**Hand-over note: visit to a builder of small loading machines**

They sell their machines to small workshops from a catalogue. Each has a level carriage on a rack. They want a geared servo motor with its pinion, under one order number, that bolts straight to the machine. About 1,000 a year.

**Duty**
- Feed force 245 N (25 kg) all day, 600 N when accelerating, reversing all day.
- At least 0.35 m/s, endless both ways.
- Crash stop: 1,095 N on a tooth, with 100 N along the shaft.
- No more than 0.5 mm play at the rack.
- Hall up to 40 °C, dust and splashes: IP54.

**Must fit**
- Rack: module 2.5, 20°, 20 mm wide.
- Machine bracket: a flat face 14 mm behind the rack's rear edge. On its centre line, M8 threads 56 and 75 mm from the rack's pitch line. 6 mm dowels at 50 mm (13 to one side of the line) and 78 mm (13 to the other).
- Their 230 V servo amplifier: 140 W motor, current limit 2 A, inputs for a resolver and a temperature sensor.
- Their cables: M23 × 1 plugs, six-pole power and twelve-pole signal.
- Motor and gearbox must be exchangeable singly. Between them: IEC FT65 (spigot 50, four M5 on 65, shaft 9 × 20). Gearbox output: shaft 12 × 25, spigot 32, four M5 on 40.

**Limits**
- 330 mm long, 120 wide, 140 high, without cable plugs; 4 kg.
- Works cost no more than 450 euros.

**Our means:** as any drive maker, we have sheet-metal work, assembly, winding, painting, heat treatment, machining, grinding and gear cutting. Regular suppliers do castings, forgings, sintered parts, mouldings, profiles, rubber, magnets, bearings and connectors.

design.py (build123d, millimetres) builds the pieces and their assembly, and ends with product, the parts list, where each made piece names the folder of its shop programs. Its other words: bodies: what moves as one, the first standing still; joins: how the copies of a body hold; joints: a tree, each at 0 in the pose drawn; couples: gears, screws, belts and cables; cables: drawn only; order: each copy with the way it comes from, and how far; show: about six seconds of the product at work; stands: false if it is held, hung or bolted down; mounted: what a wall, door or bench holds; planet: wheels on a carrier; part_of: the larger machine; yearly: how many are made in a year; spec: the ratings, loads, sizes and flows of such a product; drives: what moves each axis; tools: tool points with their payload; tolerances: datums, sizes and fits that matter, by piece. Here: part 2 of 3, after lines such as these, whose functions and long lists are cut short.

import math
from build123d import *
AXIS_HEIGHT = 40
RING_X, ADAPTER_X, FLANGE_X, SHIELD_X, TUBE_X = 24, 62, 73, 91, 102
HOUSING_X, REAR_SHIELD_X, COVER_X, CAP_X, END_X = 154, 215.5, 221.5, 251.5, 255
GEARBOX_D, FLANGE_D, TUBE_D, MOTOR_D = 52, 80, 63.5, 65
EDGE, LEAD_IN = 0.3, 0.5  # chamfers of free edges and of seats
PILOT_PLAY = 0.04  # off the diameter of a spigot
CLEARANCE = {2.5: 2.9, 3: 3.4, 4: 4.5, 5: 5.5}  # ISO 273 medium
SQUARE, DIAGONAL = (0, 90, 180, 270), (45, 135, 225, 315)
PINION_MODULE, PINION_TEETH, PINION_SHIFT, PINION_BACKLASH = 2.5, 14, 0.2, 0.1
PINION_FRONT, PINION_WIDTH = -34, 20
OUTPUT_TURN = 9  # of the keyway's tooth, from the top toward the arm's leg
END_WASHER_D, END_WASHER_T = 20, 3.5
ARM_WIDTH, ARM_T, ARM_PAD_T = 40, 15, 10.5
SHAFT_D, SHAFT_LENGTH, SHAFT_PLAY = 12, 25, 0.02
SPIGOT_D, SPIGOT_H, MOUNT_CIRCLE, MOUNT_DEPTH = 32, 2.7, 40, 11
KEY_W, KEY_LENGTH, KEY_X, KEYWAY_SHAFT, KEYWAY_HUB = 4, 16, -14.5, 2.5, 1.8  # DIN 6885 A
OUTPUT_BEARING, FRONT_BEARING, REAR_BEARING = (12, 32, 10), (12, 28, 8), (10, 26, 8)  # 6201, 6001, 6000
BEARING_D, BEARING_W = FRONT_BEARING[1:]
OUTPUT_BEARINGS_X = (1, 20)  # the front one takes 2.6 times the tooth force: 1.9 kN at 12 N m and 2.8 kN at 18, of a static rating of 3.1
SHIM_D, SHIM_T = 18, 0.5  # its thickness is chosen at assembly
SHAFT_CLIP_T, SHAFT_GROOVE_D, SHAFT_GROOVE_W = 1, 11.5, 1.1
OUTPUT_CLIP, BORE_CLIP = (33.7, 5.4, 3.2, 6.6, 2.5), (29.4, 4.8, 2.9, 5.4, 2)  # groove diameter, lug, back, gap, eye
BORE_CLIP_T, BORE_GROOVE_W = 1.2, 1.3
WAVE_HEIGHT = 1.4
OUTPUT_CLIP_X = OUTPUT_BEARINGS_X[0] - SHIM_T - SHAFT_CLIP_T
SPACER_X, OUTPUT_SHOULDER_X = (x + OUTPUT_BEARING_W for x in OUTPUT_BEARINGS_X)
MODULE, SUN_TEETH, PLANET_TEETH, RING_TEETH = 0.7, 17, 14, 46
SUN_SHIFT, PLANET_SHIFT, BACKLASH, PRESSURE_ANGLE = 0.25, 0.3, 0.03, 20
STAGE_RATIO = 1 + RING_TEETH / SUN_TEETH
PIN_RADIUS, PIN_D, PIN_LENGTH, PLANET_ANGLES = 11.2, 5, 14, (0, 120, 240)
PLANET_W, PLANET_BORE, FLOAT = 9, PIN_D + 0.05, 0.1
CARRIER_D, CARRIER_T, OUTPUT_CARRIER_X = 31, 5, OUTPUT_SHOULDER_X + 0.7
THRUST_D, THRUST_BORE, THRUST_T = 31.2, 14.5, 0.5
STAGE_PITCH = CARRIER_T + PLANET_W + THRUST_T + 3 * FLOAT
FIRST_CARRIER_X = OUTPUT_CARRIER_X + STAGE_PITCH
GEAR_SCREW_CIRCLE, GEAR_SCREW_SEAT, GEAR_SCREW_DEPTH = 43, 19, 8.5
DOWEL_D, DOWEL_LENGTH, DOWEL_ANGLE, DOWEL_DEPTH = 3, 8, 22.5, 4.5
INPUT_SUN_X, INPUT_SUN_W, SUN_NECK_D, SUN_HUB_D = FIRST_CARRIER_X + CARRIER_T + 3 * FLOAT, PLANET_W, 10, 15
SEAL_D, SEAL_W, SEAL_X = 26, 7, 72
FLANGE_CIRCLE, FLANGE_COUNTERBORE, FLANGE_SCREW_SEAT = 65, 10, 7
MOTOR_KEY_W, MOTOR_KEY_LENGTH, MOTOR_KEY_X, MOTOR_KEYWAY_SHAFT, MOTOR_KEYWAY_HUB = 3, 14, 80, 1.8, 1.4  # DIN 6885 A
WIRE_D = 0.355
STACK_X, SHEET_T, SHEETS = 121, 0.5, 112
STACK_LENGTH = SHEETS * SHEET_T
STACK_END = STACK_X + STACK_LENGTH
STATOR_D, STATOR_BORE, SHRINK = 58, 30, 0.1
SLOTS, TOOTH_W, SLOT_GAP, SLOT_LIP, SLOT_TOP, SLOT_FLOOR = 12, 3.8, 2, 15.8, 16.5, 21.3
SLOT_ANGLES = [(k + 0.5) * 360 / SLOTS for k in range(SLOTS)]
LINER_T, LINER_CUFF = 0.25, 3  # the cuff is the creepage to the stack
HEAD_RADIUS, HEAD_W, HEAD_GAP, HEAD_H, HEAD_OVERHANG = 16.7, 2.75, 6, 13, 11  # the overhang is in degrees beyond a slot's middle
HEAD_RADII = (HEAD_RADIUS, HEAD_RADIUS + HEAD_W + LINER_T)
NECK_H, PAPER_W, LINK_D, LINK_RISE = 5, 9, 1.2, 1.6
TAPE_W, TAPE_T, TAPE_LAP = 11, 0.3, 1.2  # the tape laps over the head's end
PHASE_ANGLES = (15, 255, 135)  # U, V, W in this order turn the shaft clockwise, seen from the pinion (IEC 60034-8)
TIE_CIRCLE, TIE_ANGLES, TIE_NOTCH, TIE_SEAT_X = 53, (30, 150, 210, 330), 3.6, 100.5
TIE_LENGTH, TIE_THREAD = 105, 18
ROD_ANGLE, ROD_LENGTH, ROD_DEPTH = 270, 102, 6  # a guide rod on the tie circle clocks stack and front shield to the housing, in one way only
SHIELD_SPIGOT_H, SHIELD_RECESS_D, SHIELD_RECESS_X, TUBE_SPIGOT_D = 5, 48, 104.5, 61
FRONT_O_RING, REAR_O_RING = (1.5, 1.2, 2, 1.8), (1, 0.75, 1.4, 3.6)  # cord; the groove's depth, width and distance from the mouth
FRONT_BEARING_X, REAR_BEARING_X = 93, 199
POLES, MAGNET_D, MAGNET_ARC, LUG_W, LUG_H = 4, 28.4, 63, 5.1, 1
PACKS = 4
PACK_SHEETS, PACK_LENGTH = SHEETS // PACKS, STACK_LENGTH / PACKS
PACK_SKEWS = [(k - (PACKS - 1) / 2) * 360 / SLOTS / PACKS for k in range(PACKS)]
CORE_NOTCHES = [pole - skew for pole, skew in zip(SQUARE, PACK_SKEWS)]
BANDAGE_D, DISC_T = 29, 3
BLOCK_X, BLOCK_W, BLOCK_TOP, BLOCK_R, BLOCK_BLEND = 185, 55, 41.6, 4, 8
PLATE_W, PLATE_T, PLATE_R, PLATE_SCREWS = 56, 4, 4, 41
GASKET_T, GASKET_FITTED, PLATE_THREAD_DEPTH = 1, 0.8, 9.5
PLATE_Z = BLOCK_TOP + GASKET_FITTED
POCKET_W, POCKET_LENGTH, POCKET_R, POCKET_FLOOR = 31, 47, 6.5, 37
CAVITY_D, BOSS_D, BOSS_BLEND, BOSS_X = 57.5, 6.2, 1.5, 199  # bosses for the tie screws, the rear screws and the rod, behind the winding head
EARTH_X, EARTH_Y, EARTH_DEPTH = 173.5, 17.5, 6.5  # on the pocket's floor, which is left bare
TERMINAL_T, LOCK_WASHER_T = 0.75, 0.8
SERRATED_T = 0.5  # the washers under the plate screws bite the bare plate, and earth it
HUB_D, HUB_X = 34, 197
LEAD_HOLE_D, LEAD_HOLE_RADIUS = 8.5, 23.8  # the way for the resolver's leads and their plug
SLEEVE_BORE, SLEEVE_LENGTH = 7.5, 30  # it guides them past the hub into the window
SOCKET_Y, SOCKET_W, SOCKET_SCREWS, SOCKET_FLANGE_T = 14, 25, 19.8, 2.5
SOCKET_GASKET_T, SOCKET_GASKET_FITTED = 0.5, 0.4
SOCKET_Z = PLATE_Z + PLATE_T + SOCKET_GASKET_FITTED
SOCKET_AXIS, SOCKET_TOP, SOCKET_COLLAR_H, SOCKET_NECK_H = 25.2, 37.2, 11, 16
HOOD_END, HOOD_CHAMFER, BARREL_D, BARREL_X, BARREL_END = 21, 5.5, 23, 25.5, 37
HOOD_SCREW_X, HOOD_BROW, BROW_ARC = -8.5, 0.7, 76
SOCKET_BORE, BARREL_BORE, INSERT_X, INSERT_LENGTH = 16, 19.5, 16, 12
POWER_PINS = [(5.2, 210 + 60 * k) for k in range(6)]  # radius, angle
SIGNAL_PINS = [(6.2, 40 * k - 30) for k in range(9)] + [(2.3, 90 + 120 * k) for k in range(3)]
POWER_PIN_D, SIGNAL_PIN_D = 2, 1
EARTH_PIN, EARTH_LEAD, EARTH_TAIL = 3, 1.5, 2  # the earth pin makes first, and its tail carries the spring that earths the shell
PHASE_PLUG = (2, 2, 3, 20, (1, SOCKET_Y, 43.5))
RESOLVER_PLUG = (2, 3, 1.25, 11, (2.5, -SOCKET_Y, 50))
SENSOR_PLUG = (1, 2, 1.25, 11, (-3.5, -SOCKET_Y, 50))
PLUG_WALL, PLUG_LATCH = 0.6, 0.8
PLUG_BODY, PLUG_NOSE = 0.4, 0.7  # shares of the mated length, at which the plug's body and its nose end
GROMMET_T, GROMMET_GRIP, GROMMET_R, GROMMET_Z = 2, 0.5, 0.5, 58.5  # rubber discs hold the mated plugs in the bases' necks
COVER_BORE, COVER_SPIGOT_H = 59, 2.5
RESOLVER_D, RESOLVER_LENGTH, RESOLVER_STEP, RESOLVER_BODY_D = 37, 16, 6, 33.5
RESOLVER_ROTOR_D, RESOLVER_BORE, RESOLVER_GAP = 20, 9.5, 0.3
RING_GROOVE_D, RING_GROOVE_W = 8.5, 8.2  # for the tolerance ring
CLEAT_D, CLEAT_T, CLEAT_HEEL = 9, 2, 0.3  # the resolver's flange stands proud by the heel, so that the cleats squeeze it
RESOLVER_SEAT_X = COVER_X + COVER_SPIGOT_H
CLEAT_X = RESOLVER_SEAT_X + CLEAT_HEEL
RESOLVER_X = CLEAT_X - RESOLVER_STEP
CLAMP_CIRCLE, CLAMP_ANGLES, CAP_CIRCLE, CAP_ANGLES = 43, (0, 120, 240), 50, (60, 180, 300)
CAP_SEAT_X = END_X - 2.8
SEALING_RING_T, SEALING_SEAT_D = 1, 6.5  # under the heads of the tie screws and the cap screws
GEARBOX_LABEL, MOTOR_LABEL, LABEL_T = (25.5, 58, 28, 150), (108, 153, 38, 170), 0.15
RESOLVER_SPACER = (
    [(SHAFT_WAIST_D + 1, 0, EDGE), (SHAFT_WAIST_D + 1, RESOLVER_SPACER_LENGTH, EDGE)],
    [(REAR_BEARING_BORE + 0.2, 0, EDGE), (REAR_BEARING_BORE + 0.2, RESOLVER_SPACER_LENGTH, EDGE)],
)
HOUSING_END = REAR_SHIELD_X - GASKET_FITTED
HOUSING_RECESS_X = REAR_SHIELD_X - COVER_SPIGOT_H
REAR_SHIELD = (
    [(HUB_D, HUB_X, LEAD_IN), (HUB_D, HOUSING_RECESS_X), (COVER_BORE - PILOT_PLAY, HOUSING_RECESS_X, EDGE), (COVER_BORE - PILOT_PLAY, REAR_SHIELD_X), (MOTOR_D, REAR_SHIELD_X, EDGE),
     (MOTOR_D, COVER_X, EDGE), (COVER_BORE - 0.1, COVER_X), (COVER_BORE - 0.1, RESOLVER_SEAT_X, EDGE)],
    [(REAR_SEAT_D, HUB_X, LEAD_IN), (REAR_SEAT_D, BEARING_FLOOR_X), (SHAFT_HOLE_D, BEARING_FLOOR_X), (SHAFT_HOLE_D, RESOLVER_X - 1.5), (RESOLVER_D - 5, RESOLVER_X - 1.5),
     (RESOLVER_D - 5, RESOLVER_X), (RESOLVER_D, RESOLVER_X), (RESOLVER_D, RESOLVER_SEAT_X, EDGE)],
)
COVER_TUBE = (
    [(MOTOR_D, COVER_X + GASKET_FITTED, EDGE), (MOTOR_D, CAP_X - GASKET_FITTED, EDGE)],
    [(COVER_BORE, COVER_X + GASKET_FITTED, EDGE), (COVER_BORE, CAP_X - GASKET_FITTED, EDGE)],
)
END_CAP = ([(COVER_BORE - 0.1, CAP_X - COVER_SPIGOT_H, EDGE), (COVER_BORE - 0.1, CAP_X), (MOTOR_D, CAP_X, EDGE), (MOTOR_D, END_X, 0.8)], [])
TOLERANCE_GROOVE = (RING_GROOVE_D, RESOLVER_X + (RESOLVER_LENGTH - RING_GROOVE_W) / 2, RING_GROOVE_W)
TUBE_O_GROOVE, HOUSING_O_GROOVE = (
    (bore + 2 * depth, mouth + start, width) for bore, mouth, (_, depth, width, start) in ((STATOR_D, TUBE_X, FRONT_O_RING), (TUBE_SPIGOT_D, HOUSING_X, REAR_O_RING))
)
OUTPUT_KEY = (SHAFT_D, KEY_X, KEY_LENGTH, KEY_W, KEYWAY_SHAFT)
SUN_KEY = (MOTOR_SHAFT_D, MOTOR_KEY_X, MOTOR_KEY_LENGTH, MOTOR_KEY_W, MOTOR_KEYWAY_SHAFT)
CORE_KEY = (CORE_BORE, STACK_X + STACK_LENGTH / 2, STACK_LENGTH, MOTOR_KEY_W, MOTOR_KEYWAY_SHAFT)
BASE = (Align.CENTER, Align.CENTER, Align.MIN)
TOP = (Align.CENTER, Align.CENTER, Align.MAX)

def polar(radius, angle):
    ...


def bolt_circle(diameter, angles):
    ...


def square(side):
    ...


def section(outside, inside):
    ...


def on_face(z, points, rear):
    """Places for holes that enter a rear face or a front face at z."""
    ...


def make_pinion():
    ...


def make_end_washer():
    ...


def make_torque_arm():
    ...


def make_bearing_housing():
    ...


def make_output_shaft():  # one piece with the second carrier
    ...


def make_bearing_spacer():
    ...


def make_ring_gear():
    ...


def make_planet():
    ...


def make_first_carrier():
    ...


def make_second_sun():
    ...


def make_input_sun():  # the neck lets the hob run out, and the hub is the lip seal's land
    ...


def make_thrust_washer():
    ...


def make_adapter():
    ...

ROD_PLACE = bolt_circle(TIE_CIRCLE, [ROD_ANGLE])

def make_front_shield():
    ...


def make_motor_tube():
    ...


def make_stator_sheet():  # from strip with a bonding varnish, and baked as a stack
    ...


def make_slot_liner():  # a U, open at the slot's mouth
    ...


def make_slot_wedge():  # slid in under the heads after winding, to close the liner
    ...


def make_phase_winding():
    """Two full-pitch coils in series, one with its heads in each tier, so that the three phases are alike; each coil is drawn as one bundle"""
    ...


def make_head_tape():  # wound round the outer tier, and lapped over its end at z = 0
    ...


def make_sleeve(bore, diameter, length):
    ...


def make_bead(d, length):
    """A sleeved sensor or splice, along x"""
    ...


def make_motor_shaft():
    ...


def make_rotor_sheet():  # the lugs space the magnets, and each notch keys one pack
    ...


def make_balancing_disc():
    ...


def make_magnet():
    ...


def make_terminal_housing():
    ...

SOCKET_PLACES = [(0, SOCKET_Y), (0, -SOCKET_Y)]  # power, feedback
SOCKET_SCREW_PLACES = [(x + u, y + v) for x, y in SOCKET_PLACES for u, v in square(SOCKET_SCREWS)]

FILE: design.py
def make_connector_plate():
    with BuildPart() as plate:
        with BuildSketch():
            RectangleRounded(PLATE_W, PLATE_W, PLATE_R)
        extrude(amount=PLATE_T)
        chamfer(plate.edges().group_by(Axis.Z)[-1], EDGE)
        with Locations(SOCKET_PLACES):
            Hole(SOCKET_BORE / 2)
        with Locations(square(PLATE_SCREWS)):
            Hole(CLEARANCE[4] / 2)
        with Locations(SOCKET_SCREW_PLACES):  # M2.5 through
            Hole(1.25)
    return plate.part


def make_plate_gasket():
    with BuildPart() as gasket:
        with BuildSketch():
            RectangleRounded(BLOCK_W, BLOCK_W, BLOCK_R)
            RectangleRounded(POCKET_W, POCKET_LENGTH, POCKET_R, mode=Mode.SUBTRACT)
            with Locations(square(PLATE_SCREWS)):
                Circle(CLEARANCE[4] / 2, mode=Mode.SUBTRACT)
        extrude(amount=GASKET_T)
    return gasket.part


def make_socket_gasket():
    with BuildPart() as gasket:
        with BuildSketch():
            RectangleRounded(SOCKET_W, SOCKET_W, 2.6)
            Circle(SOCKET_BORE / 2, mode=Mode.SUBTRACT)
            with Locations(square(SOCKET_SCREWS)):
                Circle(CLEARANCE[2.5] / 2, mode=Mode.SUBTRACT)
        extrude(amount=SOCKET_GASKET_T)
    return gasket.part


def make_cover_gasket():
    return make_sleeve(COVER_BORE, MOTOR_D, GASKET_T)


def make_resolver_spacer():
    with BuildPart() as spacer:
        revolve(section(*RESOLVER_SPACER), Axis.Z)
    return spacer.part


def make_rear_shield():
    with BuildPart() as shield:
        revolve(section(*REAR_SHIELD), Axis.Z)
        with Locations(on_face(RESOLVER_SEAT_X, bolt_circle(TIE_CIRCLE, TIE_ANGLES), rear=True)):
            Hole(CLEARANCE[3] / 2)
        with Locations(on_face(RESOLVER_SEAT_X, bolt_circle(CLAMP_CIRCLE, CLAMP_ANGLES) + bolt_circle(CAP_CIRCLE, CAP_ANGLES), rear=True)):  # M3 through
            Hole(1.5)
        with Locations((0, LEAD_HOLE_RADIUS, RESOLVER_SEAT_X)):
            Hole(LEAD_HOLE_D / 2)
    return shield.part


def make_cover_tube():
    with BuildPart() as tube:
        revolve(section(*COVER_TUBE), Axis.Z)
    return tube.part


def make_end_cap():
    with BuildPart() as cap:
        revolve(section(*END_CAP), Axis.Z)
        with Locations(on_face(END_X, bolt_circle(CAP_CIRCLE, CAP_ANGLES), rear=True)):
            CounterBoreHole(CLEARANCE[3] / 2, SEALING_SEAT_D / 2, END_X - CAP_SEAT_X)
    return cap.part


# ---- Bought units


def make_socket_base():
    """Flange and upright of a receptacle; the barrel will point along +x."""
    with BuildPart() as base:
        with BuildSketch():
            RectangleRounded(SOCKET_W, SOCKET_W, 2.6)
        extrude(amount=SOCKET_COLLAR_H)
        with BuildSketch(Plane.XY.offset(SOCKET_FLANGE_T)):  # niches for the screw heads
            with Locations(square(SOCKET_SCREWS + 3)):
                RectangleRounded(8.4, 8.4, 2.7)
        extrude(amount=SOCKET_COLLAR_H, mode=Mode.SUBTRACT)
        Cylinder(SOCKET_BORE / 2 + 2, SOCKET_NECK_H, align=BASE)
        with Locations(square(SOCKET_SCREWS)):
            Hole(CLEARANCE[2.5] / 2)
        Hole(SOCKET_BORE / 2)
    return base.part


def make_socket_head():
    """The hood with its threaded barrel. It comes loose from its maker, and its own screw closes it on the base's neck after the wiring."""
    half = SOCKET_W / 2
    side = Plane((0, 0, SOCKET_AXIS), x_dir=(0, 1, 0), z_dir=(1, 0, 0))
    with BuildPart() as head:
        with BuildSketch(Plane.XY.offset(SOCKET_COLLAR_H)) as plan:  # upright: a bowed front between two rounded pillars
            with BuildLine():
                ThreePointArc((-half + 1.8, 6.5), (-half, 0), (-half + 1.8, -6.5))
                Polyline((-half + 1.8, -6.5), (-half + 3.2, -7.2), (-half + 3.2, -half), (half - 3, -half), (half - 3, half), (-half + 3.2, half), (-half + 3.2, 7.2), (-half + 1.8, 6.5))
            make_face()
            fillet([v for v in plan.vertices() if abs(v.Y) > half - 0.1], 3.5)
        extrude(amount=SOCKET_TOP - SOCKET_COLLAR_H)
        with BuildSketch(Plane.XZ.rotated((0, 0, 180 - BROW_ARC / 2))):  # the bevelled brow of the bowed front
            Polygon((half - HOOD_BROW, SOCKET_TOP), (half + HOOD_BROW, SOCKET_TOP - 2 * HOOD_BROW), (half + HOOD_BROW, SOCKET_TOP), align=None)
        revolve(axis=Axis.Z, revolution_arc=BROW_ARC, mode=Mode.SUBTRACT)
        with BuildSketch(side):
            Rectangle(SOCKET_W, 2 * (SOCKET_TOP - SOCKET_AXIS))
        extrude(amount=HOOD_END)
        for way in (-1, 1):  # the hood's bevels, the upper ones with three grip flutes
            with BuildSketch(side.offset(-half)):
                with Locations(Location((way * (half - HOOD_CHAMFER / 2), SOCKET_TOP - SOCKET_AXIS - HOOD_CHAMFER / 2), -way * 45)):
                    Rectangle(12, 6, align=(Align.CENTER, Align.MIN))
            extrude(amount=half + HOOD_END, mode=Mode.SUBTRACT)
            with BuildSketch(side.offset(-4)):
                with Locations(Location((way * (half - HOOD_CHAMFER / 2), SOCKET_TOP - SOCKET_AXIS - HOOD_CHAMFER / 2), -way * 45)):
                    with GridLocations(2.2, 0, 3, 1):
                        Circle(0.55)
            extrude(amount=HOOD_END + 2, mode=Mode.SUBTRACT)
            with BuildSketch(side.offset(half - 3)):
                with Locations(Location((way * (half - HOOD_CHAMFER / 2), SOCKET_AXIS - SOCKET_TOP + HOOD_CHAMFER / 2), 180 + way * 45)):
                    Rectangle(12, 6, align=(Align.CENTER, Align.MIN))
            extrude(amount=HOOD_END, mode=Mode.SUBTRACT)
        crest = BARREL_D / 2
        with BuildSketch(Plane.XY.offset(SOCKET_AXIS)):  # the hood's corners run out toward the barrel
            Polygon((HOOD_END, crest), (HOOD_END, crest + 4), (HOOD_END - 5, crest + 4), align=None)
        revolve(axis=Axis((0, 0, SOCKET_AXIS), (1, 0, 0)), mode=Mode.SUBTRACT)
        with BuildSketch(Plane.XY.offset(SOCKET_AXIS)):  # barrel: bead, groove and the M23 x 1 thread for the plug
            with BuildLine():
                Polyline((HOOD_END, 0), (HOOD_END, crest - 0.6), (HOOD_END + 1.2, crest - 0.6), (HOOD_END + 1.6, crest), (HOOD_END + 2.8, crest), (HOOD_END + 3.2, crest - 0.9),
                         (BARREL_X - 0.6, crest - 0.9), (BARREL_X, crest), (BARREL_END - 1, crest), (BARREL_END, crest - 1), (BARREL_END, 0), close=True)
            make_face()
        revolve(axis=Axis((0, 0, SOCKET_AXIS), (1, 0, 0)))
        with Locations((HOOD_SCREW_X, 0, SOCKET_TOP)):  # the hood's own screw, sunk in a ring
            Cylinder(3.1, 0.8, align=TOP, mode=Mode.SUBTRACT)
            Cylinder(2.4, 0.8, align=TOP)
        with BuildSketch(Plane.XY.offset(SOCKET_TOP)):
            with Locations((HOOD_SCREW_X, 0)):
                RegularPolygon(1.15, 6)
        extrude(amount=-1.3, mode=Mode.SUBTRACT)
        with Locations((1.5, 0, SOCKET_TOP)):  # shallow field for the maker's mark, left blank
            Cylinder(5, 0.3, align=TOP, mode=Mode.SUBTRACT)
        with Locations((0, 0, SOCKET_COLLAR_H)):  # the way for the leads
            Cylinder(SOCKET_BORE / 2 + 2.05, SOCKET_NECK_H - SOCKET_COLLAR_H, align=BASE, mode=Mode.SUBTRACT)
            Cylinder(SOCKET_BORE / 2, SOCKET_AXIS - SOCKET_COLLAR_H, align=BASE, mode=Mode.SUBTRACT)
        with BuildSketch(side.offset(-SOCKET_BORE / 2 + 1)):
            Circle(BARREL_BORE / 2 - 1)
        extrude(amount=BARREL_END, mode=Mode.SUBTRACT)
        with BuildSketch(side.offset(INSERT_X)):
            Circle(BARREL_BORE / 2)
            with Locations((0, BARREL_BORE / 2)):  # the key that clocks insert and plug
                Rectangle(2, 2, mode=Mode.SUBTRACT)
        extrude(amount=BARREL_END, mode=Mode.SUBTRACT)
    return head.part


def make_insert(pins, pin_d):
    with BuildPart() as insert:
        Cylinder(BARREL_BORE / 2, INSERT_LENGTH, align=BASE)
        with Locations([polar(*pin) for pin in pins]):
            Hole(pin_d / 2 + 0.3)
        with Locations((0, BARREL_BORE / 2)):
            Box(2.1, 2.2, INSERT_LENGTH, align=BASE, mode=Mode.SUBTRACT)
    return insert.part


def make_contact(pin_d, tail=0.0, lead=0.0):  # the crimp barrel is sunk in the insert, which begins at z = 0
    with BuildPart() as contact:
        with Locations((0, 0, -tail)):
            Cylinder(pin_d / 2 + 0.3, INSERT_LENGTH + tail, align=BASE)
        Cylinder(pin_d / 2, INSERT_LENGTH + 7 + lead, align=BASE)
        fillet(contact.edges().sort_by(Axis.Z)[-1], 0.4 * pin_d)
    return contact.part


def make_earthing_spring():
    """An eye on the earth contact's tail, with a leg toward +x whose crest presses 0.2 into the shell"""
    strip, barrel, wall = 0.3, POWER_PIN_D / 2 + 0.3, BARREL_BORE / 2 - 1 - POWER_PINS[EARTH_PIN - 1][0]
    back = [(wall - 0.8, 0), (wall + 0.2, -2), (wall - 0.6, -3.5)]
    with BuildPart() as spring:
        with BuildSketch():
            Circle(barrel + 0.6)
            Rectangle(wall - 0.8, 2, align=(Align.MIN, Align.CENTER))
            Circle(barrel, mode=Mode.SUBTRACT)
        extrude(amount=-strip)
        with BuildSketch(Plane.XZ):
            Polygon(*[(r - strip, z) for r, z in back], *back[::-1], align=None)
        extrude(amount=1, both=True)
    return spring.part


def plug_size(plug):
    columns, rows, pitch, length, _ = plug
    return (columns - 1) * pitch + max(pitch, 1.5) + 2 * PLUG_WALL, (rows - 1) * pitch + max(pitch, 1.5) + 2 * PLUG_WALL, length


def plug_cavities(plug):
    """Where each pole's crimp contact sits."""
    columns, rows, pitch, _, _ = plug
    return [((column - (columns - 1) / 2) * pitch, (row - (rows - 1) / 2) * pitch) for column in range(columns) for row in range(rows)]


def plug_nose(plug, play=0.0):
    """The section of a plug's nose; one corner is cut off as its key."""
    width, depth, _ = plug_size(plug)
    with BuildSketch() as nose:
        Rectangle(width - 2 * PLUG_WALL + play, depth - 2 * PLUG_WALL + play)
        chamfer(nose.vertices().group_by(Axis.X)[0].sort_by(Axis.Y)[0], PLUG_WALL)
    return nose.sketch


def make_plug(plug):  # the leads enter from below, and the latch hooks over the socket's barb
    width, depth, length = plug_size(plug)
    with BuildPart() as body:
        Box(width, depth, PLUG_BODY * length, align=BASE)
        extrude(plug_nose(plug), PLUG_NOSE * length)
        with BuildSketch(Plane.XZ):
            steps = [(0, 0.25), (PLUG_LATCH, 0.25), (PLUG_LATCH, 0.6), (0.1, 0.7), (0.1, 0.6), (0.4, 0.6), (0.4, 0.38), (0, 0.38)]
            Polygon(*[(width / 2 + out, up * length) for out, up in steps], align=None)
        extrude(amount=0.8, both=True)
        with Locations(plug_cavities(plug)):
            Hole(0.4 * plug[2])
    return body.part


def make_plug_socket(plug):  # the leads leave upward
    width, depth, length = plug_size(plug)
    with BuildPart() as body:
        with Locations((0, 0, PLUG_BODY * length)):
            Box(width, depth, (1 - PLUG_BODY) * length, align=BASE)
        extrude(plug_nose(plug, 0.05), PLUG_NOSE * length, mode=Mode.SUBTRACT)
        with BuildSketch(Plane.XZ):
            Polygon((width / 2, 0.48 * length), (width / 2 + 0.38, 0.6 * length), (width / 2, 0.6 * length), align=None)
        extrude(amount=0.8, both=True)
        with Locations(plug_cavities(plug)):
            Hole(0.4 * plug[2])
    return body.part


def grommet_window(plug):
    """Where a grommet grips a socket: its middle's x, width and depth."""
    width, depth, _ = plug_size(plug)
    return plug[4][0], width - GROMMET_GRIP, depth - GROMMET_GRIP


def grommet(*plugs):
    with BuildPart() as disc:
        with BuildSketch():
            Circle((SOCKET_BORE + GROMMET_GRIP) / 2)
            for x, width, depth in map(grommet_window, plugs):
                with Locations((x, 0)):
                    RectangleRounded(width, depth, GROMMET_R, mode=Mode.SUBTRACT)
        extrude(amount=GROMMET_T)
    return disc.part


def make_power_grommet():
    return grommet(PHASE_PLUG)


def make_signal_grommet():
    return grommet(RESOLVER_PLUG, SENSOR_PLUG)


def make_resolver_stator():
    bore, body = RESOLVER_ROTOR_D + 2 * RESOLVER_GAP, RESOLVER_D - PILOT_PLAY
    with BuildPart() as stator:
        revolve(section([(body, 0, LEAD_IN), (body, RESOLVER_STEP), (RESOLVER_BODY_D, RESOLVER_STEP), (RESOLVER_BODY_D, RESOLVER_LENGTH, 1)], [(bore, 0), (bore, RESOLVER_LENGTH, 1)]), Axis.Z)
    return stator.part


def make_resolver_rotor():
    with BuildPart() as rotor:
        revolve(section([(RESOLVER_ROTOR_D, 0, LEAD_IN), (RESOLVER_ROTOR_D, RESOLVER_LENGTH, LEAD_IN)], [(RESOLVER_BORE, 0, LEAD_IN), (RESOLVER_BORE, RESOLVER_LENGTH, EDGE)]), Axis.Z)
    return rotor.part


def make_cleat():  # the lip is toward -x, the heel toward +x
    with BuildPart() as cleat:
        with Locations((0, 0, -CLEAT_HEEL)):
            Cylinder(CLEAT_D / 2, CLEAT_T + CLEAT_HEEL, align=BASE)
        with Locations((CLEAT_D / 2 - 2, 0)):
            Box(CLEAT_D, CLEAT_D, CLEAT_T, align=(Align.MAX, Align.CENTER, Align.MAX), mode=Mode.SUBTRACT)
        Hole(1.6)
    return cleat.part


def make_tolerance_ring():
    with BuildPart() as ring:
        add(make_sleeve(RING_GROOVE_D, RESOLVER_BORE + 0.04, RING_GROOVE_W - 0.2))
        Box(RESOLVER_BORE, 1, RING_GROOVE_W, align=(Align.MIN, Align.CENTER, Align.MIN), mode=Mode.SUBTRACT)
    return ring.part


def make_label(diameter, start, end, first, last):
    arc, radius = last - first, diameter / 2
    with BuildPart() as label:
        with BuildSketch(Plane.XZ.rotated((0, 0, -arc / 2))):
            with Locations((radius, start)):
                Rectangle(LABEL_T, end - start, align=(Align.MIN, Align.MIN))
        revolve(axis=Axis.Z, revolution_arc=arc)
        fillet([e for e in label.edges() if e.length < 2 * LABEL_T], 2)
    return label.part


# ---- Standard parts


def make_screw(d, length, head="cap"):
    """ISO 4762 "cap", ISO 7380 "button", ISO 7045 "pan" or ISO 10642 "sunk"."""
    rim, high, key = {
        "cap": ({3: 5.5, 4: 7, 5: 8.5}.get(d, 1.8 * d) / 2, d, {3: 2.5, 4: 3, 5: 4}.get(d, 2)),
        "button": (0.95 * d, 0.55 * d, 0.6 * d),
        "pan": ({2.5: 2.5, 3: 2.8}.get(d, d), {2.5: 2.1, 3: 2.4}.get(d, 0.8 * d), 0),
        "sunk": (1.12 * d, 0, {3: 2, 4: 2.5}.get(d, 0.6 * d)),
    }[head]
    shank = [(0, high), (0, -length), (0.38 * d, -length), (d / 2, 0.12 * d - length)]
    with BuildPart() as screw:
        with BuildSketch(Plane.XZ):
            with BuildLine():
                if head == "cap":
                    Polyline(*shank, (d / 2, 0), (rim, 0), (rim, 0.9 * high), (0.9 * rim, high), close=True)
                elif head == "sunk":
                    Polyline(*shank, (d / 2, d / 2 - rim), (rim, 0), close=True)
                else:
                    side = (0.15 if head == "button" else 0.4) * high
                    Polyline((0.45 * rim, high), *shank, (d / 2, 0), (rim, 0), (rim, side))
                    RadiusArc((rim, side), (0.45 * rim, high), -1.3 * rim)
            make_face()
        revolve(axis=Axis.Z)
        with BuildSketch(Plane.XY.offset(high)):
            if key:
                RegularPolygon(key / 2, 6, major_radius=False)
            else:
                Rectangle(1.1 * d, 0.22 * d)
                Rectangle(0.22 * d, 1.1 * d)
        extrude(amount=-0.45 * d, mode=Mode.SUBTRACT)
    return screw.part


def make_bearing_rings(bore, diameter, width):
    """Inner and outer ring of a sealed ball bearing; the seals and the row of balls are drawn as part of the outer one"""
    split, ball, land = bore + 0.32 * (diameter - bore), 0.3 * (diameter - bore), diameter - 0.25 * (diameter - bore)
    seals = [(land, 0), (land, EDGE), (split + 0.5, EDGE), (split + 0.5, width - EDGE), (land, width - EDGE), (land, width)]
    row = Pos((bore + diameter) / 4, 0, width / 2) * Plane.XZ.location
    with BuildPart() as inner:
        revolve(section([(split, 0), (split, width)], [(bore, 0, EDGE), (bore, width, EDGE)]), Axis.Z)
        with BuildSketch(row):
            Circle(ball / 2 + 0.02)
        revolve(axis=Axis.Z, mode=Mode.SUBTRACT)
    with BuildPart() as outer:
        revolve(section([(diameter, 0, EDGE), (diameter, width, EDGE)], seals), Axis.Z)
        with BuildSketch(row):
            Circle(ball / 2)
        revolve(axis=Axis.Z)
    return inner.part, outer.part


def make_shaft_circlip():
    inner, lug, back, gap, wide, eye = SHAFT_GROOVE_D / 2, 3.3, 1.8, 3.3, 3.4, 1.7
    across = (gap + wide) / 2
    with BuildPart() as ring:
        with BuildSketch() as flat:
            with Locations((0, 0.2 * back)):
                Circle(inner + 0.8 * back)
            with Locations((-across, -0.6 * inner), (across, -0.6 * inner)):
                Rectangle(wide, inner + lug, align=(Align.CENTER, Align.MAX))
            Circle(inner + lug, mode=Mode.INTERSECT)
            Circle(inner, mode=Mode.SUBTRACT)
            Rectangle(gap, inner + 2 * lug, align=(Align.CENTER, Align.MAX), mode=Mode.SUBTRACT)
            fillet(flat.vertices(), 0.15 * back)
            down = math.sqrt((inner + lug - eye) ** 2 - across**2)
            with Locations((-across, -down), (across, -down)):
                Circle(eye / 2, mode=Mode.SUBTRACT)
        extrude(amount=SHAFT_CLIP_T)
    return ring.part


def make_bore_circlip(diameter, lug, back, gap, eye):
    outer = diameter / 2
    reach, across = outer - lug + eye, gap / 2 + eye
    turn = math.asin(across / reach)
    with BuildPart() as ring:
        with BuildSketch() as flat:
            Circle(outer + back)
            with Locations((0, -0.2 * back)):
                Circle(outer - 0.8 * back, mode=Mode.SUBTRACT)
            with Locations(Rot(0, 0, math.degrees(turn))):
                with Locations((-gap / 4, -outer)):
                    Rectangle(2 * eye + gap / 2, 2 * lug)
            mirror(about=Plane.YZ)
            Circle(outer, mode=Mode.INTERSECT)
            Rectangle(gap, 2 * outer, align=(Align.CENTER, Align.MAX), mode=Mode.SUBTRACT)
            fillet(flat.vertices(), 0.2 * back)
            with Locations([(side * across, -reach * math.cos(turn)) for side in (-1, 1)]):
                Circle(eye / 2, mode=Mode.SUBTRACT)
        extrude(amount=BORE_CLIP_T)
    return ring.part


def make_lip_seal():  # open side toward +z
    r, room, w = SUN_HUB_D / 2, (SEAL_D - SUN_HUB_D) / 2, SEAL_W
    case = [(0.93, 0), (1, 0.1), (1, 0.9), (0.93, 1), (0.76, 1), (0.72, 0.95), (0.72, 0.28)]
    lip = [(0.3, 0.28), (0.25, 0.42), (0.3, 0.56), (0.3, 0.76), (0.36, 0.8), (0.36, 0.88), (0.3, 0.95), (0.23, 0.95), (0, 0.72), (0.205, 0.28), (0.22, 0)]
    with BuildPart() as seal:
        with BuildSketch(Plane.XZ):
            with BuildLine():
                Polyline(*[(r + a * room, b * w) for a, b in case], *[(r + a * w, b * w) for a, b in lip], close=True)
            make_face()
            with Locations((r + 0.34 * w, 0.66 * w)):
                Circle(0.07 * w)
        revolve(axis=Axis.Z)
    return seal.part


def make_wave_washer():
    strip, turns = 0.3, range(0, 360, 10)
    wave = (WAVE_HEIGHT - strip) / 2
    rims = [Edge.make_spline([(*polar(d / 2, a), wave + polar(wave, 3 * a)[0]) for a in turns], periodic=True) for d in (21.4, 25.6)]
    with BuildPart() as washer:
        extrude(Face.make_surface_from_curves(*rims), amount=strip, dir=(0, 0, 1))
    return washer.part


def make_o_ring(bore, cord):
    with BuildPart() as ring:
        Torus((bore + cord) / 2, cord / 2)
    return ring.part


def make_key(length, width):
    with BuildPart() as key:
        with BuildSketch():
            SlotOverall(length, width)
        extrude(amount=width)
        chamfer(key.edges().group_by(Axis.Z)[0] + key.edges().group_by(Axis.Z)[-1], 0.2)
    return key.part


def make_pin(d, length):
    with BuildPart() as pin:
        Cylinder(d / 2, length, align=BASE)
        chamfer(pin.edges().filter_by(GeomType.CIRCLE), EDGE)
    return pin.part


def make_lock_washer():  # DIN 127 B M3, pressed flat
    with BuildPart() as washer:
        add(make_sleeve(3.6, 6.2, LOCK_WASHER_T))
        with Locations(Location((3.1, 0, LOCK_WASHER_T / 2), (30, 0, 0))):
            Box(3.1, 0.25, 4 * LOCK_WASHER_T, mode=Mode.SUBTRACT)
    return washer.part


def make_ring_terminal():  # the wire leaves along +x
    with BuildPart() as terminal:
        with BuildSketch():
            Circle(2.85)
            Rectangle(4.8, 4, align=(Align.MIN, Align.CENTER))
            Circle(1.6, mode=Mode.SUBTRACT)
        extrude(amount=TERMINAL_T)
        with BuildSketch(Plane.YZ.offset(4.2)):
            with Locations((0, 1.65)):
                Circle(1.65)
                Circle(0.9, mode=Mode.SUBTRACT)
        extrude(amount=4.8)
    return terminal.part


# ---- Places


def at(x=0.0, turn=0.0, offset=(0, 0)):
    """On the axis at x, turned about it from +y toward +z, and then set off it."""
    return Location(Plane((x, 0, AXIS_HEIGHT), x_dir=(0, 1, 0), z_dir=(1, 0, 0))) * Rot(0, 0, turn) * Pos(*offset)


def screws_at(x, diameter, angles, from_rear=False):
    return [at(x, angle, (diameter / 2, 0)) * Rot(0 if from_rear else 180, 0, 0) for angle in angles]


def on_top(height, offset=(0, 0)):
    return Pos(BLOCK_X + offset[0], offset[1], AXIS_HEIGHT + height)


def in_barrel(socket, pin=(0, 0)):
    x, y = SOCKET_PLACES[socket]
    return Pos(0, y, SOCKET_Z + SOCKET_AXIS) * at(BLOCK_X + INSERT_X, 0, polar(*pin))


def on_plug(plug):
    x, y, foot = plug[4]
    return on_top(foot, (x, y))


def keyed(turn, diameter, middle, length, width, depth):
    return at(middle, turn, (diameter / 2 - depth, 0)) * Rot(0, 90, 0)


def sun_turn(carrier):
    """The turn at which a sun meshes with the planets of a carrier that stands so."""
    return carrier * STAGE_RATIO - 180 / SUN_TEETH


def planets_at(x, carrier):
    return [at(x + CARRIER_T + FLOAT, carrier + a, (PIN_RADIUS, 0)) * Rot(0, 0, -(carrier + a) * RING_TEETH / PLANET_TEETH) for a in PLANET_ANGLES]

SHAFT_TURN = 90 + OUTPUT_TURN
CARRIER_TURN = sun_turn(SHAFT_TURN)
ROTOR_TURN = sun_turn(CARRIER_TURN)
PLANET_PLACES = planets_at(FIRST_CARRIER_X, CARRIER_TURN) + planets_at(OUTPUT_CARRIER_X, SHAFT_TURN)
STAGES = ((FIRST_CARRIER_X, CARRIER_TURN), (OUTPUT_CARRIER_X, SHAFT_TURN))
HEAD_END = STACK_END + HEAD_H
SQUEEZE = (GASKET_T - GASKET_FITTED) / 2  # gaskets are drawn at their free thickness
SENSOR_ANGLE, SENSOR_RADIUS, STAR_ANGLE, STAR_RADIUS = 91, HEAD_RADIUS + 1.1, 235, HEAD_RADII[1] + 1.6
MAGNET_PLACES = [(pole, pack, ROTOR_TURN + skew + angle) for pole, angles in (("North", SQUARE[::2]), ("South", SQUARE[1::2])) for pack, skew in enumerate(PACK_SKEWS) for angle in angles]
EARTH_CONTACT = POWER_PINS[EARTH_PIN - 1]

if __name__ == "__main__":
    (inner_6201, outer_6201), (inner_6001, outer_6001), (inner_6000, outer_6000) = (make_bearing_rings(*size) for size in (OUTPUT_BEARING, FRONT_BEARING, REAR_BEARING))
    stator_sheet, rotor_sheet, liner, wedge, winding, magnet = make_stator_sheet(), make_rotor_sheet(), make_slot_liner(), make_slot_wedge(), make_phase_winding(), make_magnet()
    planet, planet_pin, thrust_washer, dowel = make_planet(), make_pin(PIN_D, PIN_LENGTH), make_thrust_washer(), make_pin(DOWEL_D, DOWEL_LENGTH)
    shaft_clip, disc, serrated_washer = make_shaft_circlip(), make_balancing_disc(), make_sleeve(4.3, 7, SERRATED_T)
    base, head, socket_gasket, cover_gasket = make_socket_base(), make_socket_head(), make_socket_gasket(), make_cover_gasket()
    head_tape, phase_paper = make_head_tape(), make_sleeve(2 * (HEAD_RADII[1] - LINER_T), 2 * HEAD_RADII[1], PAPER_W)
    power_contact, signal_contact, cleat, sealing_ring = make_contact(POWER_PIN_D), make_contact(SIGNAL_PIN_D), make_cleat(), make_sleeve(3.5, 6, SEALING_RING_T)
    arm_screw, gear_screw, flange_screw, tie_screw = make_screw(5, 20, "button"), make_screw(3, 50), make_screw(5, 20), make_screw(3, TIE_LENGTH)
    plate_screw, socket_screw, rear_screw = make_screw(4, 12), make_screw(2.5, 6, "pan"), make_screw(3, 16)
    clamp_screw, cap_screw = make_screw(3, 8), make_screw(3, 35, "button")
    earth = Pos(EARTH_X, EARTH_Y, AXIS_HEIGHT + POCKET_FLOOR)
    assembly = Compound(children=[
        at() * make_terminal_housing(),  # Terminal housing-1
        at() * make_motor_tube(),  # Motor tube-1
        at() * make_front_shield(),  # Front shield-1
        at() * make_adapter(),  # Adapter-1
        at(RING_X) * make_ring_gear(),  # Ring gear-1
        at() * make_bearing_housing(),  # Bearing housing-1
        at() * make_torque_arm(),  # Torque arm-1
        at(0, SHAFT_TURN) * make_pinion(),  # Pinion-1
        at(PINION_FRONT - END_WASHER_T) * make_end_washer(),  # End washer-1
        at(PINION_FRONT - END_WASHER_T) * Rot(180, 0, 0) * make_screw(4, 20, "sunk"),  # End screw-1
        at(0, SHAFT_TURN) * make_output_shaft(),  # Output shaft-1
        keyed(SHAFT_TURN, *OUTPUT_KEY) * make_key(KEY_LENGTH, KEY_W),  # Key-1
        *[place * arm_screw for place in screws_at(-ARM_PAD_T, MOUNT_CIRCLE, DIAGONAL)],  # Arm screw
        *[at(x) * inner_6201 for x in OUTPUT_BEARINGS_X],  # Bearing inner ring
        *[at(x) * outer_6201 for x in OUTPUT_BEARINGS_X],  # Bearing outer ring
        at(FRONT_BEARING_X) * inner_6001,  # Front bearing inner ring-1
        at(FRONT_BEARING_X) * outer_6001,  # Front bearing outer ring-1
        at(SPACER_X) * make_bearing_spacer(),  # Bearing spacer-1
        at(OUTPUT_BEARINGS_X[0] - SHIM_T) * make_sleeve(SHAFT_D + 0.06, SHIM_D, SHIM_T),  # Shim-1
        *[at(x) * shaft_clip for x in (OUTPUT_CLIP_X, FRONT_BEARING_X - SHAFT_CLIP_T)],  # Shaft circlip
        at(SPACER_X) * make_bore_circlip(*OUTPUT_CLIP),  # Output circlip-1
        at(FRONT_BEARING_X + BEARING_W) * make_bore_circlip(*BORE_CLIP),  # Bore circlip-1
        *[place * planet for place in PLANET_PLACES],  # Planet
        *[at(x, turn + a, (PIN_RADIUS, 0)) * planet_pin for x, turn in STAGES for a in PLANET_ANGLES],  # Planet pin
        *[at(x + STAGE_PITCH - FLOAT - THRUST_T) * thrust_washer for x, _ in STAGES],  # Thrust washer
        at(FIRST_CARRIER_X, CARRIER_TURN) * make_first_carrier(),  # First carrier-1
        at(FIRST_CARRIER_X, CARRIER_TURN) * make_second_sun(),  # Second sun-1
        at(0, ROTOR_TURN) * make_input_sun(),  # Input sun-1
        keyed(ROTOR_TURN, *SUN_KEY) * make_key(MOTOR_KEY_LENGTH, MOTOR_KEY_W),  # Sun key-1
        at(SEAL_X + SEAL_W) * Rot(180, 0, 0) * make_lip_seal(),  # Lip seal-1
        *[at(x - DOWEL_LENGTH / 2, DOWEL_ANGLE, (GEAR_SCREW_CIRCLE / 2, 0)) * dowel for x in (RING_X, ADAPTER_X)],  # Dowel
        *[place * gear_screw for place in screws_at(GEAR_SCREW_SEAT, GEAR_SCREW_CIRCLE, SQUARE)],  # Gearbox screw
        *[place * flange_screw for place in screws_at(FLANGE_X + FLANGE_SCREW_SEAT, FLANGE_CIRCLE, DIAGONAL)],  # Flange screw
        *[place * tie_screw for place in screws_at(TIE_SEAT_X - SEALING_RING_T, TIE_CIRCLE, TIE_ANGLES)],  # Tie screw
        *[place * sealing_ring for place in screws_at(TIE_SEAT_X, TIE_CIRCLE, TIE_ANGLES) + screws_at(CAP_SEAT_X, CAP_CIRCLE, CAP_ANGLES, from_rear=True)],  # Sealing ring
        at(BOSS_X + ROD_DEPTH - ROD_LENGTH, 0, ROD_PLACE[0]) * make_pin(DOWEL_D, ROD_LENGTH),  # Guide rod-1
        at(TUBE_O_GROOVE[1] + TUBE_O_GROOVE[2] / 2) * make_o_ring(STATOR_D, FRONT_O_RING[0]),  # Front O-ring-1
        at(HOUSING_O_GROOVE[1] + HOUSING_O_GROOVE[2] / 2) * make_o_ring(TUBE_SPIGOT_D, REAR_O_RING[0]),  # Rear O-ring-1
        *[at(STACK_X + k * SHEET_T) * stator_sheet for k in range(SHEETS)],  # Stator sheet
        *[at(STACK_X, angle) * liner for angle in SLOT_ANGLES],  # Slot liner
        *[at(STACK_X, angle) * wedge for angle in SLOT_ANGLES],  # Slot wedge
        at(STACK_X, PHASE_ANGLES[0]) * winding,  # Winding U-1
        at(STACK_X, PHASE_ANGLES[1]) * winding,  # Winding V-1
        at(STACK_X, PHASE_ANGLES[2]) * winding,  # Winding W-1
        *[at(x) * phase_paper for x in (STACK_X - NECK_H - PAPER_W, STACK_END + NECK_H)],  # Phase paper
        *[place * head_tape for place in (at(STACK_X - HEAD_H) * Rot(180, 0, 0), at(HEAD_END))],  # Head tape
        at(HEAD_END, SENSOR_ANGLE, (SENSOR_RADIUS, 0)) * Rot(0, 0, 90) * make_bead(2, 6),  # Temperature sensor-1
        at(HEAD_END + TAPE_T, STAR_ANGLE, (STAR_RADIUS, 0)) * Rot(0, 0, 90) * make_bead(3, 8),  # Star splice-1
        at(0, ROTOR_TURN) * make_motor_shaft(),  # Motor shaft-1
        keyed(ROTOR_TURN, *CORE_KEY) * make_key(STACK_LENGTH, MOTOR_KEY_W),  # Rotor key-1
        *[at(STACK_X + k * SHEET_T, ROTOR_TURN - CORE_NOTCHES[k // PACK_SHEETS]) * rotor_sheet for k in range(SHEETS)],  # Rotor sheet
        *[at(x) * disc for x in (STACK_X - DISC_T, STACK_END)],  # Balancing disc
        *[at(STACK_X + pack * PACK_LENGTH, angle) * magnet for pole, pack, angle in MAGNET_PLACES if pole == "North"],  # North magnet
        *[at(STACK_X + pack * PACK_LENGTH, angle) * magnet for pole, pack, angle in MAGNET_PLACES if pole == "South"],  # South magnet
        at(STACK_X) * make_sleeve(MAGNET_D, BANDAGE_D, STACK_LENGTH),  # Rotor bandage-1
        at(REAR_BEARING_X) * inner_6000,  # Rear bearing inner ring-1
        at(REAR_BEARING_X) * outer_6000,  # Rear bearing outer ring-1
        at(REAR_BEARING_X + BEARING_W) * make_wave_washer(),  # Wave washer-1
        at(REAR_BEARING_X + BEARING_W) * make_resolver_spacer(),  # Resolver spacer-1
        at(TOLERANCE_GROOVE[1] + 0.1) * make_tolerance_ring(),  # Tolerance ring-1
        at(RESOLVER_X) * make_resolver_rotor(),  # Resolver rotor-1
        at(RESOLVER_X) * make_resolver_stator(),  # Resolver stator-1
        at() * make_rear_shield(),  # Rear shield-1
        *[place * rear_screw for place in screws_at(RESOLVER_SEAT_X, TIE_CIRCLE, TIE_ANGLES, from_rear=True)],  # Rear screw
        *[place * cleat for place in screws_at(CLEAT_X, CLAMP_CIRCLE, CLAMP_ANGLES, from_rear=True)],  # Resolver cleat
        *[place * clamp_screw for place in screws_at(CLEAT_X + CLEAT_T, CLAMP_CIRCLE, CLAMP_ANGLES, from_rear=True)],  # Clamp screw
        *[at(x - SQUEEZE) * cover_gasket for x in (HOUSING_END, COVER_X, CAP_X - GASKET_FITTED)],  # Cover gasket
        at() * make_cover_tube(),  # Cover tube-1
        at() * make_end_cap(),  # End cap-1
        *[place * cap_screw for place in screws_at(CAP_SEAT_X + SEALING_RING_T, CAP_CIRCLE, CAP_ANGLES, from_rear=True)],  # Cap screw
        earth * make_ring_terminal(),  # Earth terminal-1
        earth * Pos(0, 0, TERMINAL_T) * make_lock_washer(),  # Lock washer-1
        earth * Pos(0, 0, TERMINAL_T + LOCK_WASHER_T) * make_screw(3, 6, "pan"),  # Earth screw-1
        at(HUB_X, 90, (LEAD_HOLE_RADIUS, 0)) * make_sleeve(SLEEVE_BORE, LEAD_HOLE_D - 0.1, SLEEVE_LENGTH),  # Lead sleeve-1
        on_top(BLOCK_TOP - SQUEEZE) * make_plate_gasket(),  # Plate gasket-1
        on_top(PLATE_Z) * make_connector_plate(),  # Connector plate-1
        *[on_top(PLATE_Z + PLATE_T, corner) * serrated_washer for corner in square(PLATE_SCREWS)],  # Serrated washer
        *[on_top(PLATE_Z + PLATE_T + SERRATED_T, corner) * plate_screw for corner in square(PLATE_SCREWS)],  # Plate screw
        *[on_top(SOCKET_Z - (SOCKET_GASKET_T + SOCKET_GASKET_FITTED) / 2, place) * socket_gasket for place in SOCKET_PLACES],  # Receptacle gasket
        *[on_top(SOCKET_Z, place) * base for place in SOCKET_PLACES],  # Receptacle base
        *[on_top(SOCKET_Z, place) * head for place in SOCKET_PLACES],  # Receptacle head
        *[on_top(SOCKET_Z + SOCKET_FLANGE_T, place) * socket_screw for place in SOCKET_SCREW_PLACES],  # Receptacle screw
        in_barrel(0) * make_insert(POWER_PINS, POWER_PIN_D),  # Power insert-1
        in_barrel(1) * make_insert(SIGNAL_PINS, SIGNAL_PIN_D),  # Signal insert-1
        *[in_barrel(0, pin) * power_contact for pin in POWER_PINS if pin != EARTH_CONTACT],  # Power contact
        in_barrel(0, EARTH_CONTACT) * make_contact(POWER_PIN_D, EARTH_TAIL, EARTH_LEAD),  # Earth contact-1
        in_barrel(0, EARTH_CONTACT) * Rot(0, 0, EARTH_CONTACT[1]) * make_earthing_spring(),  # Earthing spring-1
        *[in_barrel(1, pin) * signal_contact for pin in SIGNAL_PINS],  # Signal contact
        on_plug(PHASE_PLUG) * make_plug(PHASE_PLUG),  # Phase plug-1
        on_plug(PHASE_PLUG) * make_plug_socket(PHASE_PLUG),  # Phase socket-1
        on_plug(RESOLVER_PLUG) * make_plug(RESOLVER_PLUG),  # Resolver plug-1
        on_plug(RESOLVER_PLUG) * make_plug_socket(RESOLVER_PLUG),  # Resolver socket-1
        on_plug(SENSOR_PLUG) * make_plug(SENSOR_PLUG),  # Sensor plug-1
        on_plug(SENSOR_PLUG) * make_plug_socket(SENSOR_PLUG),  # Sensor socket-1
        on_top(GROMMET_Z, SOCKET_PLACES[0]) * make_power_grommet(),  # Power grommet-1
        on_top(GROMMET_Z, SOCKET_PLACES[1]) * make_signal_grommet(),  # Signal grommet-1
        at(0, sum(GEARBOX_LABEL[2:]) / 2) * make_label(GEARBOX_D, *GEARBOX_LABEL),  # Gearbox label-1
        at(0, sum(MOTOR_LABEL[2:]) / 2) * make_label(TUBE_D, *MOTOR_LABEL),  # Motor label-1
    ])


def copies(name, count, first=1):
    return [f"{name}-{k}" for k in range(first, first + count)]


def made(name, material, finish):
    return {name: {"folder": name.lower().replace(" ", "_"), "material": material, "finish": finish}}


def bought(name, what, finish=None, material=None, grams=None, **more):
    given = {"finish": finish, "material": material, "grams": grams}
    return {name: {"bought": what, **{key: value for key, value in given.items() if value}, **more}}


def put(names, way, travel):
    return {"put": [names] if isinstance(names, str) else names, "from": way, "travel": travel}


def wound(names):
    return {"put": [names] if isinstance(names, str) else names, "in_place": "wound"}


def point(place):
    return [round(v, 3) for v in place.position]


def outward(angle):
    return [0, *polar(1, angle)]


FRONT, REAR, ABOVE, BELOW = [-1, 0, 0], [1, 0, 0], [0, 0, 1], [0, 0, -1]
STATOR_SHEETS, ROTOR_SHEETS = copies("Stator sheet", SHEETS), copies("Rotor sheet", SHEETS)
LINERS, WEDGES, WINDINGS = copies("Slot liner", SLOTS), copies("Slot wedge", SLOTS), ["Winding U-1", "Winding V-1", "Winding W-1"]
MAGNETS = [(f"{pole} magnet-{k % (2 * PACKS) + 1}", angle, pack) for k, (pole, pack, angle) in enumerate(MAGNET_PLACES)]
POWER_CONTACTS, SIGNAL_CONTACTS = copies("Power contact", len(POWER_PINS) - 1) + ["Earth contact-1"], copies("Signal contact", len(SIGNAL_PINS))
RECEPTACLE = "M23 x 1 angled receptacle, 25 mm flange, supplied open as base and head, IP67 once closed"
BALL_BEARING = "deep groove ball bearing {}-2RS C3, {} x {} x {}, greased for life"
PHASE_CONNECTOR = "wire-to-wire connector, 2 x 2 poles, pitch 3, keyed and latching, 600 V 5 A"
RESOLVER_CONNECTOR = "wire-to-wire connector, 2 x 3 poles, pitch 1.25, keyed and latching, 50 V 1 A"
SENSOR_CONNECTOR = "wire-to-wire connector, 2 poles, pitch 1.25, keyed and latching, 50 V 1 A"
RESOLVER = "brushless resolver size 15, two poles, 7 V 10 kHz, ratio 0.5"
COPPER = f"enamelled copper wire {WIRE_D}, class F, 2 x 100 turns, 230 V 0.8 A"
EFFICIENCY, MOTOR_TORQUE, MOTOR_RPM, GEARBOX_LIMIT = 0.75, 0.45, 3000, 12
OVERLOAD, PITCH_RADIUS = 1.5 * GEARBOX_LIMIT, PINION_MODULE * PINION_TEETH / 2
TOOTH_FORCE = round(1000 * OVERLOAD / PITCH_RADIUS / math.cos(math.radians(PRESSURE_ANGLE)))
STAR_END_RADIUS, FEED_RADIUS = HEAD_RADII[0] + 0.5, HEAD_RADII[1] + 0.75  # where leads leave the inner and the outer tier
ON_TAPE = (HEAD_END + TAPE_T + 0.7, HEAD_RADII[1] + HEAD_W - TAPE_T)  # x and radius of a phase lead that is laced onto the head tape
ON_LINKS = (HEAD_END + LINK_RISE + LINK_D + 0.6, HEAD_RADII[1] - 1)  # and of a star lead that is laced onto the coils' links


def lead(d, colour, *through):
    """A fixed lead through (x, y, height above the axis, direction)"""
    return {"d": d, "finish": f"{colour} plastic", "through": [["frame", [x, y, AXIS_HEIGHT + z], way] for x, y, z, way in through]}


def plug_pole(plug, pole):
    """Where a pole's lead enters the plug from below, as (x, y, height above the axis)."""
    (x, y, foot), (u, v) = plug[4], plug_cavities(plug)[pole]
    return BLOCK_X + x + u, y + v, foot


def in_plug(plug, pole, *shares):
    """Points of a lead in its pole's cavity, at shares of the mated length; the contacts meet at the nose's end."""
    x, y, foot = plug_pole(plug, pole)
    return [(x, y, foot + share * plug[3], ABOVE) for share in shares]


def tail(d, colour, plug, pole, socket, pin):
    """From a socket's pole over into a contact's crimp barrel."""
    x, y, _ = plug_pole(plug, pole)
    end = in_barrel(socket, (POWER_PINS, SIGNAL_PINS)[socket][pin - 1]).position
    behind, height = EARTH_TAIL * ((socket, pin) == (0, EARTH_PIN)), end.Z - AXIS_HEIGHT
    return lead(d, colour, *in_plug(plug, pole, PLUG_NOSE, 1), (x + 6.5, (y + end.Y) / 2, height, [1, (end.Y - y) / 12, 0]), (end.X - behind, end.Y, height, REAR))


def round_head(x, radius, angle, way=1):
    """A point of a lead that runs round the rear winding head."""
    return x, *polar(radius, angle), outward(angle + 90 * way)


def phase_lead(colour, pole, angle, *laced):
    """From the outer coil's free end up into the plug; from a coil that lies low, it is first laced round the head through the further angles."""
    (y, z), end, crest = polar(FEED_RADIUS, angle), plug_pole(PHASE_PLUG, pole), 4.8
    if laced:
        inside = end[1]
        start = [(HEAD_END, y, z, [0.5, *polar(1, angle + 90)]), *[round_head(*ON_TAPE, a) for a in laced]]
    else:
        inside = min(y, SOCKET_Y - 1)
        start = [(HEAD_END, y, z, REAR), (HEAD_END + crest, (y + inside) / 2, z + crest, [0, (inside - y) / 8, 1])]
    turn, _, height, _ = start[-1]
    return lead(1.3, colour, *start, ((turn + end[0]) / 2, (inside + end[1]) / 2, (height + end[2]) / 2, [-0.6, 0, 1]), *in_plug(PHASE_PLUG, pole, 0, PLUG_NOSE))


def star_lead(way, across, angle, *laced):
    """From the inner coil's free end round the head into the splice."""
    x, y, z, along = round_head(HEAD_END + 2.4, STAR_RADIUS + across, STAR_ANGLE, way)
    return lead(0.7, "#b87333", (HEAD_END, *polar(STAR_END_RADIUS, angle), REAR), round_head(HEAD_END + 4, STAR_END_RADIUS, angle + 12 * way, way),
                *[round_head(*ON_LINKS, a, way) for a in laced], (x, y - 4 * along[1], z - 4 * along[2], along))


def resolver_lead(colour, pole):
    (y, z), (u, v) = polar(RESOLVER_BODY_D / 2 - 3, 115 - 10 * pole), polar(1.6, 180 - 60 * pole)
    x, top, end = RESOLVER_X + RESOLVER_LENGTH, LEAD_HOLE_RADIUS + v, plug_pole(RESOLVER_PLUG, pole)
    return lead(0.9, colour, (x, y, z, REAR), (x + 6, (y + u) / 2, (z + top) / 2, ABOVE), (x, u, top, FRONT), (HOUSING_RECESS_X, u, top, FRONT), (HUB_X, u, top, FRONT),
                (HUB_X - 6, u - 4, top + 6, [-0.4, -0.7, 1]), (*end[:2], PLATE_Z, ABOVE), *in_plug(RESOLVER_PLUG, pole, 0, PLUG_NOSE))


def sensor_lead(colour, pole):
    (y, z), end = polar(SENSOR_RADIUS, SENSOR_ANGLE + 4 * pole), plug_pole(SENSOR_PLUG, 1 - pole)
    return lead(0.8, colour, (HEAD_END + 2, y, z, REAR), (HEAD_END + 5, y - 3, z + 2, [0, -1, 0.6]), (HEAD_END + 1, y - 9, z + 8, [-1, -0.3, 0.8]),
                (*end[:2], PLATE_Z, ABOVE), *in_plug(SENSOR_PLUG, 1 - pole, 0, PLUG_NOSE))


# Supply, all from the servo amplifier in its cabinet, which holds the fuses and the overcurrent trip, and stops the drive (braking, then safe torque off):
#   three phases, 230 V, 0.8 A rated, limited to 2 A (12 N m): power pins 4, 5, 6 -> phase socket and plug -> leads of 0.5 mm2 (7 A) -> windings U, V, W -> star splice
#   protective earth: power pin 3, which leads -> earthing spring -> shell, and -> phase socket and plug -> ring terminal on its own screw in the housing; pins 1 and 2 stay free for a brake
#   resolver excitation, 7 V 10 kHz 60 mA: signal pins 1, 2; cosine 4, 5 and sine 6, 7 -> resolver socket and plug; to the amplifier's resolver input
#   temperature sensor, 2 mA: signal pins 11, 12 -> sensor socket and plug; to the amplifier's thermal input
# The three phases are wound alike, so each is fed at its outer coil, and each inner coil ends in the star.
PHASE_LEADS = (("black", (285, 310, 340, 10, 40), 1, 4), ("brown", (68,), 2, 5), ("grey", (36,), 0, 6))  # U, V, W: colour, angles on the head, the plug's pole, the receptacle's pin
STAR_LEADS = ((-1, 0.7, (15, 340, 310, 285)), (-1, -0.7, (295,)), (1, -0.7, (180,)))  # U, V, W: way round, place across the splice, angles on the head
RESOLVER_LEADS, SENSOR_LEADS = (("white", 7), ("orange", 6), ("red", 5), ("black", 4), ("yellow", 2), ("blue", 1)), (("red", 12), ("white", 11))
EARTH_COLOUR, EARTH_POLE = "#9acd32", 3
CABLES = [
    *[phase_lead(colour, pole, *angles) for colour, angles, pole, _ in PHASE_LEADS],
    *[tail(1.3, colour, PHASE_PLUG, pole, 0, pin) for colour, _, pole, pin in PHASE_LEADS],
    lead(1.3, EARTH_COLOUR, (EARTH_X + 9, EARTH_Y, POCKET_FLOOR + 1.65, REAR), *in_plug(PHASE_PLUG, EARTH_POLE, 0, PLUG_NOSE)),
    tail(1.3, EARTH_COLOUR, PHASE_PLUG, EARTH_POLE, 0, EARTH_PIN),
    *[star_lead(way, across, *angles) for way, across, angles in STAR_LEADS],
    *[resolver_lead(colour, pole) for pole, (colour, _) in enumerate(RESOLVER_LEADS)],
    *[tail(0.9, colour, RESOLVER_PLUG, pole, 1, pin) for pole, (colour, pin) in enumerate(RESOLVER_LEADS)],
    *[sensor_lead(colour, pole) for pole, (colour, _) in enumerate(SENSOR_LEADS)],
    *[tail(0.8, colour, SENSOR_PLUG, 1 - pole, 1, pin) for pole, (colour, pin) in enumerate(SENSOR_LEADS)],
]

product = {
    "name": "Servo gearmotor with torque arm and pinion",
    "yearly": 1000,
    "pieces": {
        **made("Pinion", "steel C45", "#4a3a32 blackened steel"),
        **made("End washer", "free-cutting steel 11SMnPb30", "#4a3a32 blackened steel"),
        **made("Torque arm", "mild steel S235", "#4a3a32 blackened steel"),
        **made("Bearing housing", "aluminium 6061-T6", "aluminium"),
        **made("Output shaft", "alloy steel 42CrMo4", "steel"),
        **made("Bearing spacer", "free-cutting steel 11SMnPb30", "steel"),
        **made("Ring gear", "alloy steel 42CrMo4", "blackened steel"),
        **made("Planet", "case-hardening steel 16MnCr5", "steel"),
        **made("First carrier", "alloy steel 42CrMo4", "steel"),
        **made("Second sun", "case-hardening steel 16MnCr5", "steel"),
        **made("Input sun", "case-hardening steel 16MnCr5", "steel"),
        **made("Thrust washer", "spring steel", "steel"),
        **made("Adapter", "aluminium 6061-T6", "aluminium"),
        **made("Front shield", "aluminium 6061-T6", "aluminium"),
        **made("Motor tube", "aluminium 6061-T6", "black paint"),
        **made("Stator sheet", "electrical steel M400-50A", "steel"),
        **made("Motor shaft", "steel C45", "steel"),
        **made("Rotor sheet", "electrical steel M400-50A", "steel"),
        **made("Balancing disc", "brass C360", "brass"),
        **made("Terminal housing", "aluminium 6063-T6", "black paint"),
        **made("Connector plate", "aluminium 6061-T6", "aluminium"),
        **made("Plate gasket", "rubber NBR", "black rubber"),
        **made("Cover gasket", "rubber NBR", "black rubber"),
        **made("Power grommet", "rubber NBR", "black rubber"),
        **made("Signal grommet", "rubber NBR", "black rubber"),
        **made("Resolver spacer", "free-cutting steel 11SMnPb30", "steel"),
        **made("Rear shield", "aluminium 6061-T6", "aluminium"),
        **made("Cover tube", "aluminium 6063-T6", "black paint"),
        **made("End cap", "aluminium 6061-T6", "aluminium"),
        **bought("Slot liner", "formed U slot liner, aramid paper 0.25, class F", "#efe6c8 plastic", "aramid paper", 0.3),
        **bought("Slot wedge", "slot wedge, aramid board, class F", "#d9c58f plastic", "aramid paper", 0.1),
        **bought("Phase paper", "phase insulation band 9 wide, aramid paper 0.25, class F", "#efe6c8 plastic", "aramid paper", 0.3, flexible=True),
        **bought("Winding U", COPPER, "copper", "copper", 38),
        **bought("Winding V", COPPER, "copper", "copper", 38),
        **bought("Winding W", COPPER, "copper", "copper", 38),
        **bought("Head tape", "glass cloth insulating tape 12 wide, class F", "#efe6c8 fabric", "glass cloth", 0.5),
        **bought("Temperature sensor", "silicon temperature sensor KTY 83-110, sleeved, 2 mA", "white plastic", "silicone", 0.2),
